We sell to people who keep jumping spiders, and we want our own clear, house-shaped enclosure for one adult spider, sold empty.
It stands on a shelf at home and is opened most days for feeding and misting.

1. Volume: 300 a year, in lots of about 100.
2. Cost: 15 euros or less each to make, with no more than 500 euros of tooling in all.
3. Size when shut: at most 110 x 110 mm on the shelf and 225 mm high. Empty mass: at most 400 g, for postage.
4. Inside: at least 170 mm high under the highest point, and at least 1.4 litres.
5. The spider can be seen from all four sides and from above.
6. It holds 25 mm of damp substrate with bark and plants, 0.5 kg in all, and does not leak.
7. Feeding access: a clear opening at least 60 mm wide and 70 mm high, with the door still attached. It must stay clear of the top quarter of the inside, where the spider spins its nest.
8. Shelf room: 30 mm free in front, 100 mm free on the right.
9. The door opens with one finger without tipping or dragging the enclosure, even an empty one. It stays where it is left, and stays shut if the enclosure is laid on its side.
10. The door survives a 50 N push shut with the enclosure held, and a 10 N knock on its edge when open.
11. For planting and cleaning, a hand (80 x 40 mm) reaches the floor without tools. Whatever comes off for this is held with at least three times its own weight and releases by hand under 20 N.
12. Air moves through from low to high at all times. When shut, no way out is wider than 2.5 mm.
13. Use: indoors, 15 to 35 °C, misted daily.

The designer's answer:

**What the brief fixes**

Two needs pull against each other. The enclosure must be light enough to post, yet heavy enough not to tip when a finger opens the door. The nest sits in the top quarter, so daily access has to be lower down, separate from the access for planting. The loads are 5 N of contents, 50 N on the shut door and 10 N on the edge of the open one.

**Clear walls that are neither too heavy nor too light**

Glass is clear and hard, but the same house in 3 mm glass would weigh about 680 g. Moulded plastic is ruled out by the tooling budget: 500 euros does not buy a mould for even one large panel. I choose flat acrylic sheet, cut by laser and joined with solvent cement.

The thickness follows from mass and tipping. In 3 mm sheet, on a 100 mm square footprint, the empty enclosure weighs 325 g, or 3.2 N. It tips over the edge of its feet, 48 mm from the centre, and the middle of the door's grip is 82 mm above the shelf: 3.2 x 48 / 82 = 1.9 N. In 2 mm sheet this falls to about 1.3 N, too little for a door catch that is worth having. In 4 mm sheet the mass passes 400 g.

**A door for a shelf with no room in front**

A hinged door with a 60 mm opening swings out at least 60 mm, and there are 30. A door that slides upwards drops when the finger lets go, and its track would run into the roof. So the door slides to the right on a level track and stays put by friction.

The opening in the front wall is 80 mm high, from 37 to 117 mm above the floor. The sill holds back the substrate with 12 mm to spare. With the door 80 mm out, the clear width is 68 mm and 17 mm of the door is still in its rails. There is no outer stop, so it also pulls right out for washing.

The front wall is one C-shaped plate: sill, left jamb and head. Its opening runs out at the right edge, so that the grip can pass. The right wall's front edge is cut back for the door.

**A track that does not depend on sheet thickness**

Cast sheet may vary by 0.4 mm plus 10%, so a nominal 3 mm door could measure 3.7 mm. The door is therefore extruded sheet, 2.85 to 3.15 mm. The two rails are 6 x 6 mm bars, routed to size from 8 mm sheet in one set-up, with a groove 3.4 mm wide and 3 mm deep. The thickest door has 0.25 mm of play and the thinnest 0.55 mm. A 3.2 mm groove would leave the thickest only 0.05 mm.

The front lip is 1 mm thick and backed by the front wall. The inner lip stands free and takes a forward knock on the open door: 10 N x 80 / 17 = 47 N, shared by two rails. At 1.6 mm thick I estimate 29 MPa in it, and about 50 at its rounded root, against 70 for acrylic. A 1 mm lip would carry 2.6 times the stress and break.

Both rails pass through seats in the side walls, which set their distance. The door is 85.7 mm high in a track of 86 mm.

**A catch weaker than the tipping force**

Two pairs of 4 x 2 mm disc magnets hold the door, one disc of each pair in the jamb and one in the door. Placed face to face, they would only pull the door against its lips. I set the jamb's discs 3 mm further left, so that they draw the door to its stop at the left wall. The estimated release force is 1.4 N, below the 1.9 N that tips the empty enclosure.

The grip is a 3 x 3 x 16 mm bar, about as long as a finger is wide. A push at the end of a 40 mm bar, 20 mm off the door's middle, would wedge the door in the rails; here it is at most 8 mm off. The grip stands 1.2 mm behind the front wall's outer face, so it adds nothing to the footprint.

**A roof that lifts off**

Reaching the floor by hand calls for the whole top to come away. A lid with an inner lip would locate itself, but nothing would hold it down. Magnets do both. Eight quarter-disc blocks in the corners of body and roof carry 6 x 2 mm discs, each behind a 1 mm floor that keeps water off. The blocks stand 0.2 mm back from the rims, so only the rims meet, and each pair of discs is 2 x (1 + 0.2) = 2.4 mm apart. I estimate 5 N for the four pairs, against 0.83 N of roof. All body discs have north up, so the roof fits either way round.

Skirts and slopes made as four flat strips would need bevelled edges, and a laser cuts square ones. One sheet with three hot bends avoids those seams. Two flat gables close its ends.

**Air in low, out high**

Each side wall has two low rows and three high rows of 11 vents, and each gable has 22 more: 154 in all. They are 2.2 mm wide, because a laser cuts holes cleanly down to about 0.7 of the sheet's thickness. The lowest row starts 16 mm above the substrate.

**Making and assembly**

Every piece of 3 mm sheet is laser cut, vents and magnet seats before the outline. The corner blocks are routed from 4 mm sheet. The cut pieces are annealed at 80 °C before cementing, since cement can craze stressed edges. Magnets and self-adhesive feet are bought.

1. Fix the magnets in blocks, front wall and door with epoxy, checking polarity; cement on the grip.
2. Build the roof rim down on a flat plate: skin, blocks, gables.
3. Cement the back and side walls, push the rails in from the right, and cement them with the shimmed door in place.
4. Add the front wall, the body's blocks, the floor and the feet.
5. Slide in the door and set on the roof.

**Check against the brief**

- 1, volume: met; no process here needs a larger lot.
- 2, cost: not costed. Sheet work without moulds, and few bought parts, serve it, but material, labour and jigs must be priced against the 15 and 500 euros before release.
- 3, size and mass: met, 100 x 100 x 201 mm and 325 g.
- 4, inside: met, 192 mm and about 1.6 litres. Some keepers ask for 200 mm. Another 10 mm of wall would fit the shelf for about 14 g; I keep the lower, lighter body.
- 5, view: met; walls and roof are clear.
- 6, contents: the sill is met at 37 mm. The floor sees about 0.4 MPa (5 N over 88 mm between feet). Leaks are to be tested.
- 7, feeding: met, 68 x 80 mm. The opening ends at 117 mm; the nest zone starts at 144.
- 8, shelf room: met, nothing in front and 80 mm to the right, or 97 mm to take the door out.
- 9, one finger: to be tested for the release, and for dragging, which takes feet with a friction above 1.4 / 3.2 = 0.44. The margin against tipping is thin, since a push at the grip's top end, 90 mm above the shelf, tips the empty enclosure at 3.2 x 48 / 90 = 1.7 N. Beyond about 70 mm of travel it is missed when empty: the overhanging door may need 1 to 2.5 N, and the enclosure then tips at 1.6, so a second hand must steady it. The brief asks for one finger, so this stays open: the rails must run further out to the right, where the 110 mm limit leaves 10 mm, to hold more of the door. A test must then show that one finger draws the door 72 mm out, for the 60 mm opening, without tipping an empty enclosure. The door also sags about 1 degree there. Friction keeps it where it is left, except in the last few millimetres, where the magnets draw it shut. Staying shut on its side is to be tested; the magnets draw with an estimated 1.1 N against 0.3 N of door.
- 10, push and knock: to be tested. The push puts 50 / (3 x 16) = 1.0 MPa of shear on the grip's joint. The inner lips are the weak spot.
- 11, planting: reach is met, 94 x 88 mm at the upper rail, less the corner blocks. The roof's hold and release are to be tested, at an estimated 5 N. The roof is no handle for a filled enclosure, and lifting it tears a nest spun under it; instructions, still to be written, must warn of both.
- 12, air and escape: the openings are met, with vents of 2.2 mm and at most 0.65 mm between the door and the right wall. Airflow is to be tested.
- 13, surroundings: to be tested. The door's discs rely on their plating where they face each other.

design.py (build123d, millimetres) builds the pieces and their assembly, and ends with product, the parts list, where each made piece names the folder of its shop programs. Its other words: bodies: what moves as one, the first standing still; joins: how the copies of a body hold; joints: a tree, each at 0 in the pose drawn; holds_by: the pair that keeps a setting, or hand, or load; loose: taken away before the rest moves; stops: copies that meet at the end of a range; order: each copy with the way it comes from, and how far; show: about six seconds of the product at work; comes_out: pulls right out; carries: the load of its use; yearly: how many are made in a year; spec: the ratings, loads, sizes and flows of such a product.

FILE: design.py
"""House-shaped acrylic enclosure for a jumping spider, with a sliding door and a magnetic lift-off roof.
The door faces -x and slides toward -y, the keeper's right. Flat pieces lie in XY, their thickness along z."""
from math import radians, tan

from build123d import *


# Body; heights count from the top of the floor
SHEET = 3
WIDTH = 100  # square footprint
INSIDE = WIDTH - 2 * SHEET
WALL_H = 142
SILL_H = 37  # holds back the substrate
OPENING_W, OPENING_H, OPENING_R = 85, 80, 1.5
OPENING_MID = SILL_H + OPENING_H / 2

# Vents
VENT_D = 2.2
SIDE_VENTS = 11
SIDE_PITCH = 7.5
SIDE_ROWS = (42, 50, 117, 125, 133)
GABLE_PITCH = 8.2
GABLE_ROWS = ((16, 12), (24, 10))  # height over the rim, holes

# Rails and door
RAIL = 6  # square, routed all round
FRONT_LIP = 1  # backed by the front wall; the inner lip stands free and is the thicker one
GROOVE_W, GROOVE_DEPTH = 3.4, 3  # for a door of extruded sheet, 2.85 to 3.15 by ISO 7823-2
ROOT_R = 0.25  # at the inner lip
SEAT_PLAY = 0.2  # round the lips' tips and the left wall's tongue; a rail's web and back bear on the seat
DOOR_PLAY = 0.3  # under the upper groove's floor
DOOR_OPEN = 80  # so far it stays in the rails by itself; further on, the hand takes it out
DOOR_W = WIDTH - SHEET
TRACK_H = OPENING_H + 2 * GROOVE_DEPTH
DOOR_H = TRACK_H - DOOR_PLAY
DOOR_CORNER_R = 1  # leads into the grooves and spares the hand
DOOR_GAP = 0.1  # the right wall's edge lies so far behind the groove
GRIP_W, GRIP_L = 3, 16  # a finger's width: a push far off the door's middle would wedge it in the rails

# Magnets: catalogue N35 discs; each seat is filled level with epoxy behind its disc.
# Two 4 x 2 pairs hold the door with about 1.4 N, less than tips the empty enclosure; four 6 x 2 pairs hold the roof with about 5 N.
# Facing discs attract; the body's all have north up, so that the roof fits either way round
GLUE_PLAY = 0.15  # room for epoxy round a disc
MAGNET_CHAMFER = 0.2
CATCH_D, CATCH_H = 4, 2  # set flush with the facing sides of door and jamb, which lie on tape for it
CATCH_SPACING = 50
CATCH_INSET = 9  # from the door's leading edge
CATCH_LEAD = 3  # the fixed discs stand further on, so that they pull the door to its stop and hardly on the lips
JAMB_CATCH_X = -INSIDE / 2 + CATCH_INSET - CATCH_LEAD
MAGNET_D, MAGNET_H = 6, 2
BLOCK_R, BLOCK_H = 13, 4
POCKET_INSET = 5  # from both walls
POCKET_FLOOR = 1  # toward the seam: it bears the disc's pull and keeps water off
BLOCK_RELIEF = 0.2  # blocks are cemented lying on a shim, with the rim down on a flat plate, so that only the rims meet

# Roof; heights count from its rim
EAVES_H, ROOF_PITCH = 25, 31
RIDGE_H = EAVES_H + WIDTH / 2 * tan(radians(ROOF_PITCH))  # before rounding
BEND_R = 2 * SHEET  # inside radius
GABLE_PEAK_R = 6

FOOT_D, FOOT_TIP_D, FOOT_H = 10, 8.4, 2
FOOT_SPACING = 88

FLOOR_Z = FOOT_H + SHEET
RIM_Z = FLOOR_Z + WALL_H
TRACK_X = -INSIDE / 2 + FRONT_LIP + GROOVE_W / 2
ON_BASE, IN_CORNER = (Align.CENTER, Align.MIN), (Align.MIN, Align.MIN)


def make_floor():
    with BuildPart() as floor:
        with BuildSketch():
            Rectangle(WIDTH, WIDTH)
        extrude(amount=SHEET)
    return floor.part


def make_back_wall():
    with BuildPart() as wall:
        with BuildSketch():
            Rectangle(WIDTH, WALL_H, align=ON_BASE)
        extrude(amount=SHEET)
    return wall.part


def rail_section(play=0):
    """The lower rail's section, from its front bottom corner; with play, its seat."""
    with BuildSketch() as section:
        Rectangle(RAIL, RAIL + play, align=IN_CORNER)
        with Locations((FRONT_LIP + GROOVE_W / 2, RAIL - GROOVE_DEPTH + play)):
            Rectangle(GROOVE_W - 2 * play, GROOVE_DEPTH, align=ON_BASE, mode=Mode.SUBTRACT)
    return section.sketch


def make_left_wall():
    """Two seats set the rails' distance, each with a tongue that closes the groove"""
    seat = rail_section(SEAT_PLAY)
    with BuildPart() as wall:
        with BuildSketch():
            Rectangle(INSIDE, WALL_H, align=ON_BASE)
        extrude(amount=SHEET)
        with BuildSketch():
            with Locations((-INSIDE / 2, SILL_H - RAIL)):
                add(seat)
            mirror(about=Plane.ZX.offset(OPENING_MID))
        extrude(amount=SHEET, mode=Mode.SUBTRACT)
        with Locations([(0, height) for height in SIDE_ROWS]), GridLocations(SIDE_PITCH, 0, SIDE_VENTS, 1):
            Hole(VENT_D / 2)
    return wall.part


def make_right_wall():
    """The left wall, with its front edge cut back between the seats for the door."""
    with BuildPart() as wall:
        add(make_left_wall())
        with BuildSketch():
            with Locations((-INSIDE / 2, OPENING_MID)):
                Rectangle(FRONT_LIP + GROOVE_W + DOOR_GAP, TRACK_H, align=(Align.MIN, Align.CENTER))
        extrude(amount=SHEET, mode=Mode.SUBTRACT)
    return wall.part


def make_front_wall():
    """Sill, jamb and head in one plate; the opening runs out at the right, where the grip passes."""
    with BuildPart() as wall:
        with BuildSketch() as outline:
            Rectangle(WIDTH, WALL_H, align=ON_BASE)
            with Locations((WIDTH / 2, OPENING_MID)):
                Rectangle(OPENING_W, OPENING_H, align=(Align.MAX, Align.CENTER), mode=Mode.SUBTRACT)
            fillet(outline.vertices().group_by(Axis.X)[1], OPENING_R)
        extrude(amount=SHEET)
        with Locations((JAMB_CATCH_X, OPENING_MID)), GridLocations(0, CATCH_SPACING, 1, 2):
            Hole((CATCH_D + GLUE_PLAY) / 2)
    return wall.part


def make_rail():
    with BuildPart() as rail:
        extrude(rail_section(), amount=WIDTH / 2, both=True)
        fillet(rail.edges().filter_by(Axis.Z).group_by(Axis.Y)[1].sort_by(Axis.X)[-1], ROOT_R)
    return rail.part


def make_door():
    with BuildPart() as door:
        with BuildSketch():
            RectangleRounded(DOOR_W, DOOR_H, DOOR_CORNER_R, align=(Align.MIN, Align.CENTER))
        extrude(amount=SHEET)
        with Locations((CATCH_INSET, 0)), GridLocations(0, CATCH_SPACING, 1, 2):
            Hole((CATCH_D + GLUE_PLAY) / 2)
    return door.part


def make_grip():
    with BuildPart() as grip:
        with BuildSketch():
            Rectangle(GRIP_W, GRIP_L)
        extrude(amount=SHEET)
    return grip.part


def house(peak_r):
    """The roof's outside section, standing on its rim."""
    with BuildSketch() as section:
        Polygon((-WIDTH / 2, 0), (WIDTH / 2, 0), (WIDTH / 2, EAVES_H), (0, RIDGE_H), (-WIDTH / 2, EAVES_H), align=None)
        fillet(section.vertices().group_by(Axis.Y)[1], BEND_R + SHEET)
        fillet(section.vertices().group_by(Axis.Y)[-1], peak_r)
    return section.sketch


def make_gable():
    with BuildPart() as gable:
        extrude(house(GABLE_PEAK_R), amount=SHEET)
        for height, count in GABLE_ROWS:
            with Locations((0, height)), GridLocations(GABLE_PITCH, 0, count, 1):
                Hole(VENT_D / 2)
    return gable.part


def make_roof_skin():
    """One sheet with three hot bends, open below."""
    outside = house(BEND_R + SHEET)
    with BuildPart() as skin:
        with BuildSketch(Plane.XZ):
            add(outside)
            offset(amount=-SHEET, mode=Mode.SUBTRACT)
            Rectangle(INSIDE, SHEET, align=ON_BASE, mode=Mode.SUBTRACT)
        extrude(amount=INSIDE / 2, both=True)
    return skin.part


def make_corner_block():
    """A quarter disc; its face at z = 0 looks toward the seam, and its pocket opens the other way."""
    with BuildPart() as block:
        Cylinder(BLOCK_R, BLOCK_H, arc_size=90, align=Align.MIN)
        with Locations((POCKET_INSET, POCKET_INSET, BLOCK_H)):
            Hole((MAGNET_D + GLUE_PLAY) / 2, BLOCK_H - POCKET_FLOOR)
    return block.part


def make_magnet(diameter, height):
    with BuildPart() as magnet:
        with BuildSketch():
            Circle(diameter / 2)
        extrude(amount=height)
        chamfer(magnet.edges().filter_by(GeomType.CIRCLE), MAGNET_CHAMFER)
    return magnet.part


def make_foot():
    with BuildPart() as foot:
        Cone(FOOT_TIP_D / 2, FOOT_D / 2, FOOT_H, align=(Align.CENTER, Align.CENTER, Align.MAX))
    return foot.part


def facing_front(x, y, z):
    """Stands a flat piece up, with its thickness toward -x."""
    return Location(Plane((x, y, z), x_dir=(0, -1, 0), z_dir=(-1, 0, 0)))


if __name__ == "__main__":
    rail, gable, block, foot = make_rail(), make_gable(), make_corner_block(), make_foot()
    catch, magnet = make_magnet(CATCH_D, CATCH_H), make_magnet(MAGNET_D, MAGNET_H)
    front = facing_front(-INSIDE / 2, 0, FLOOR_Z)
    door = facing_front(TRACK_X + SHEET / 2, INSIDE / 2, FLOOR_Z + OPENING_MID - DOOR_PLAY / 2)  # stands in the lower groove
    catches = GridLocations(0, CATCH_SPACING, 1, 2).locations
    seam = [Rot(0, 0, angle) * Pos(-INSIDE / 2, -INSIDE / 2, RIM_Z) for angle in (0, 90, 180, 270)]
    corners = [corner * side * Pos(0, 0, BLOCK_RELIEF) for side in (Rot(180, 0, -90), Rot()) for corner in seam]  # the body's, then the roof's
    assembly = Compound(children=[
        Pos(0, 0, FOOT_H) * make_floor(),  # Floor-1
        facing_front(WIDTH / 2, 0, FLOOR_Z) * make_back_wall(),  # Back wall-1
        Pos(0, WIDTH / 2, FLOOR_Z) * Rot(90, 0, 0) * make_left_wall(),  # Left wall-1
        Pos(0, -INSIDE / 2, FLOOR_Z) * Rot(90, 0, 0) * make_right_wall(),  # Right wall-1
        front * make_front_wall(),  # Front wall-1
        Pos(-INSIDE / 2, 0, FLOOR_Z + SILL_H - RAIL) * Rot(90, 0, 0) * rail,  # Rail-1
        Pos(-INSIDE / 2, 0, FLOOR_Z + SILL_H + OPENING_H + RAIL) * Rot(-90, 0, 0) * rail,  # Rail-2
        door * make_door(),  # Door-1
        door * Pos(DOOR_W - GRIP_W / 2, 0, SHEET) * make_grip(),  # Grip-1
        *[front * Pos(JAMB_CATCH_X, OPENING_MID) * at * catch for at in catches],  # Door magnet
        *[door * Pos(CATCH_INSET, 0, SHEET - CATCH_H) * at * catch for at in catches],  # Door magnet
        Pos(0, 0, RIM_Z) * Rot(0, 0, 90) * make_roof_skin(),  # Roof skin-1
        *[facing_front(x, 0, RIM_Z) * gable for x in (-INSIDE / 2, WIDTH / 2)],  # Gable
        *[corner * block for corner in corners],  # Corner block
        *[corner * Pos(POCKET_INSET, POCKET_INSET, POCKET_FLOOR) * magnet for corner in corners],  # Roof magnet
        *[Pos(0, 0, FOOT_H) * at * foot for at in GridLocations(FOOT_SPACING, FOOT_SPACING, 2, 2)],  # Foot
    ])

MADE = ("Floor", "Back wall", "Left wall", "Right wall", "Front wall", "Rail", "Door", "Grip", "Gable", "Roof skin", "Corner block")
WALLS = ("Front wall-1", "Right wall-1", "Back wall-1", "Left wall-1")  # in turn round the body
ROOF_SIDES = ("Gable-1", "Roof skin-1", "Gable-2", "Roof skin-1")
UP, DOWN, FRONT, BACK, RIGHT = [0, 0, 1], [0, 0, -1], [-1, 0, 0], [1, 0, 0], [0, -1, 0]


def copies(name, first, last):
    return [f"{name}-{n}" for n in range(first, last + 1)]


def put(names, way, travel=20):
    return {"put": names, "from": way, "travel": travel}


product = {
    "name": "Jumping spider enclosure",
    "yearly": 300,
    "pieces": {
        **{name: {"folder": name.lower().replace(" ", "_"), "material": "acrylic", "finish": "clear"} for name in MADE},
        "Door magnet": {"bought": f"MAGNET {CATCH_D}x{CATCH_H}", "finish": "nickel"},
        "Roof magnet": {"bought": f"MAGNET {MAGNET_D}x{MAGNET_H}", "finish": "nickel"},
        "Foot": {"bought": f"FOOT {FOOT_D}x{FOOT_H}", "finish": "clear"},
    },
    "bodies": {
        "body": ["Floor-1"],
        "door": ["Door-1", "Grip-1", *copies("Door magnet", 3, 4)],
        "roof": ["Roof skin-1", *copies("Gable", 1, 2), *copies("Corner block", 5, 8), *copies("Roof magnet", 5, 8)],
    },
    "joins": [[a, b, "glue"] for a, b in [
        *[(wall, "Floor-1") for wall in WALLS],
        *[(WALLS[n - 1], WALLS[n]) for n in range(4)],
        *[(rail, wall) for rail in copies("Rail", 1, 2) for wall in ("Front wall-1", "Left wall-1", "Right wall-1")],
        *[(gable, "Roof skin-1") for gable in copies("Gable", 1, 2)],
        *[(f"Corner block-{n + 1}", WALLS[(n + k) % 4]) for n in range(4) for k in (0, 1)],
        *[(f"Corner block-{n + 5}", ROOF_SIDES[(n + k) % 4]) for n in range(4) for k in (0, 1)],
        *zip(copies("Roof magnet", 1, 8), copies("Corner block", 1, 8)),
        *zip(copies("Door magnet", 1, 4), ("Front wall-1", "Front wall-1", "Door-1", "Door-1")),
        ("Grip-1", "Door-1"),
        *[(foot, "Floor-1") for foot in copies("Foot", 1, 4)],
    ]],
    "joints": [
        {"name": "door", "type": "slide", "on": "body", "moves": "door", "at": [TRACK_X, 0, FLOOR_Z + OPENING_MID],
         "axis": RIGHT, "range": [0, DOOR_W], "comes_out": True, "holds_by": ["Door magnet-3", "Door magnet-1"]},
        {"name": "roof", "type": "slide", "on": "body", "moves": "roof", "at": [0, 0, RIM_Z], "axis": UP, "range": [0, 60],
         "loose": True, "holds_by": ["Roof magnet-5", "Roof magnet-1"]},
    ],
    "stops": [{"joint": "door", "at": 0, "between": ["Door-1", "Left wall-1"]},
              {"joint": "roof", "at": 0, "between": ["Roof skin-1", "Left wall-1"]}],  # it rests on all four walls
    "order": [
        *[{"group": f"block-{n}", "steps": [{"put": [f"Corner block-{n}"]}, put([f"Roof magnet-{n}"], DOWN if n <= 4 else UP)]}
          for n in range(1, 9)],
        {"group": "front", "steps": [{"put": ["Front wall-1"]}, put(copies("Door magnet", 1, 2), FRONT)]},
        {"group": "door", "steps": [{"put": ["Door-1"]}, put(copies("Door magnet", 3, 4), BACK), put(["Grip-1"], FRONT)]},
        # Roof and body are built rim down on a flat plate, over their blocks; gables and floor close them last
        {"group": "roof", "steps": [{"put": ["Roof skin-1"]}, put(copies("@block", 5, 8), DOWN),
                                    put(["Gable-1"], FRONT), put(["Gable-2"], BACK)]},
        {"put": ["Back wall-1"]},
        put(["Left wall-1", "Right wall-1"], FRONT, WIDTH),
        # The shimmed door holds the rails on their seats while they are cemented; then the front edges are scraped flush
        put(copies("Rail", 1, 2), RIGHT, WIDTH),
        put(["@front"], FRONT),
        put(copies("@block", 1, 4), UP),
        put(["Floor-1"], DOWN),
        put(copies("Foot", 1, 4), DOWN),
        put(["@door"], RIGHT, WIDTH),
        put(["@roof"], UP),
    ],
    "show": [
        {"move": {"door": DOOR_OPEN}, "seconds": 1.5},
        {"move": {"door": 0}, "seconds": 1.5},
        {"move": {"roof": 50}, "seconds": 1.5},
        {"move": {"roof": 0}, "seconds": 1.5},
    ],
    "carries": [{"on": ["Floor-1"], "newtons": 5}],  # damp substrate, bark and plants
    "spec": {
        "size": [WIDTH, WIDTH, 201], "grams": 325, "celsius": [15, 35], "use": "indoor, wet",  # misted inside
        "loads": [{"on": "Grip-1", "newtons": 50, "way": [0, 1, 0]}],  # a hand pushes the door against its stop
        "flows": [{"of": "air", "in": [0, (SHEET - WIDTH) / 2, FLOOR_Z + SIDE_ROWS[0]],
                   "out": [(SHEET - WIDTH) / 2, GABLE_PITCH / 2, RIM_Z + GABLE_ROWS[1][0]], "bore": 1.5}],
    },
}
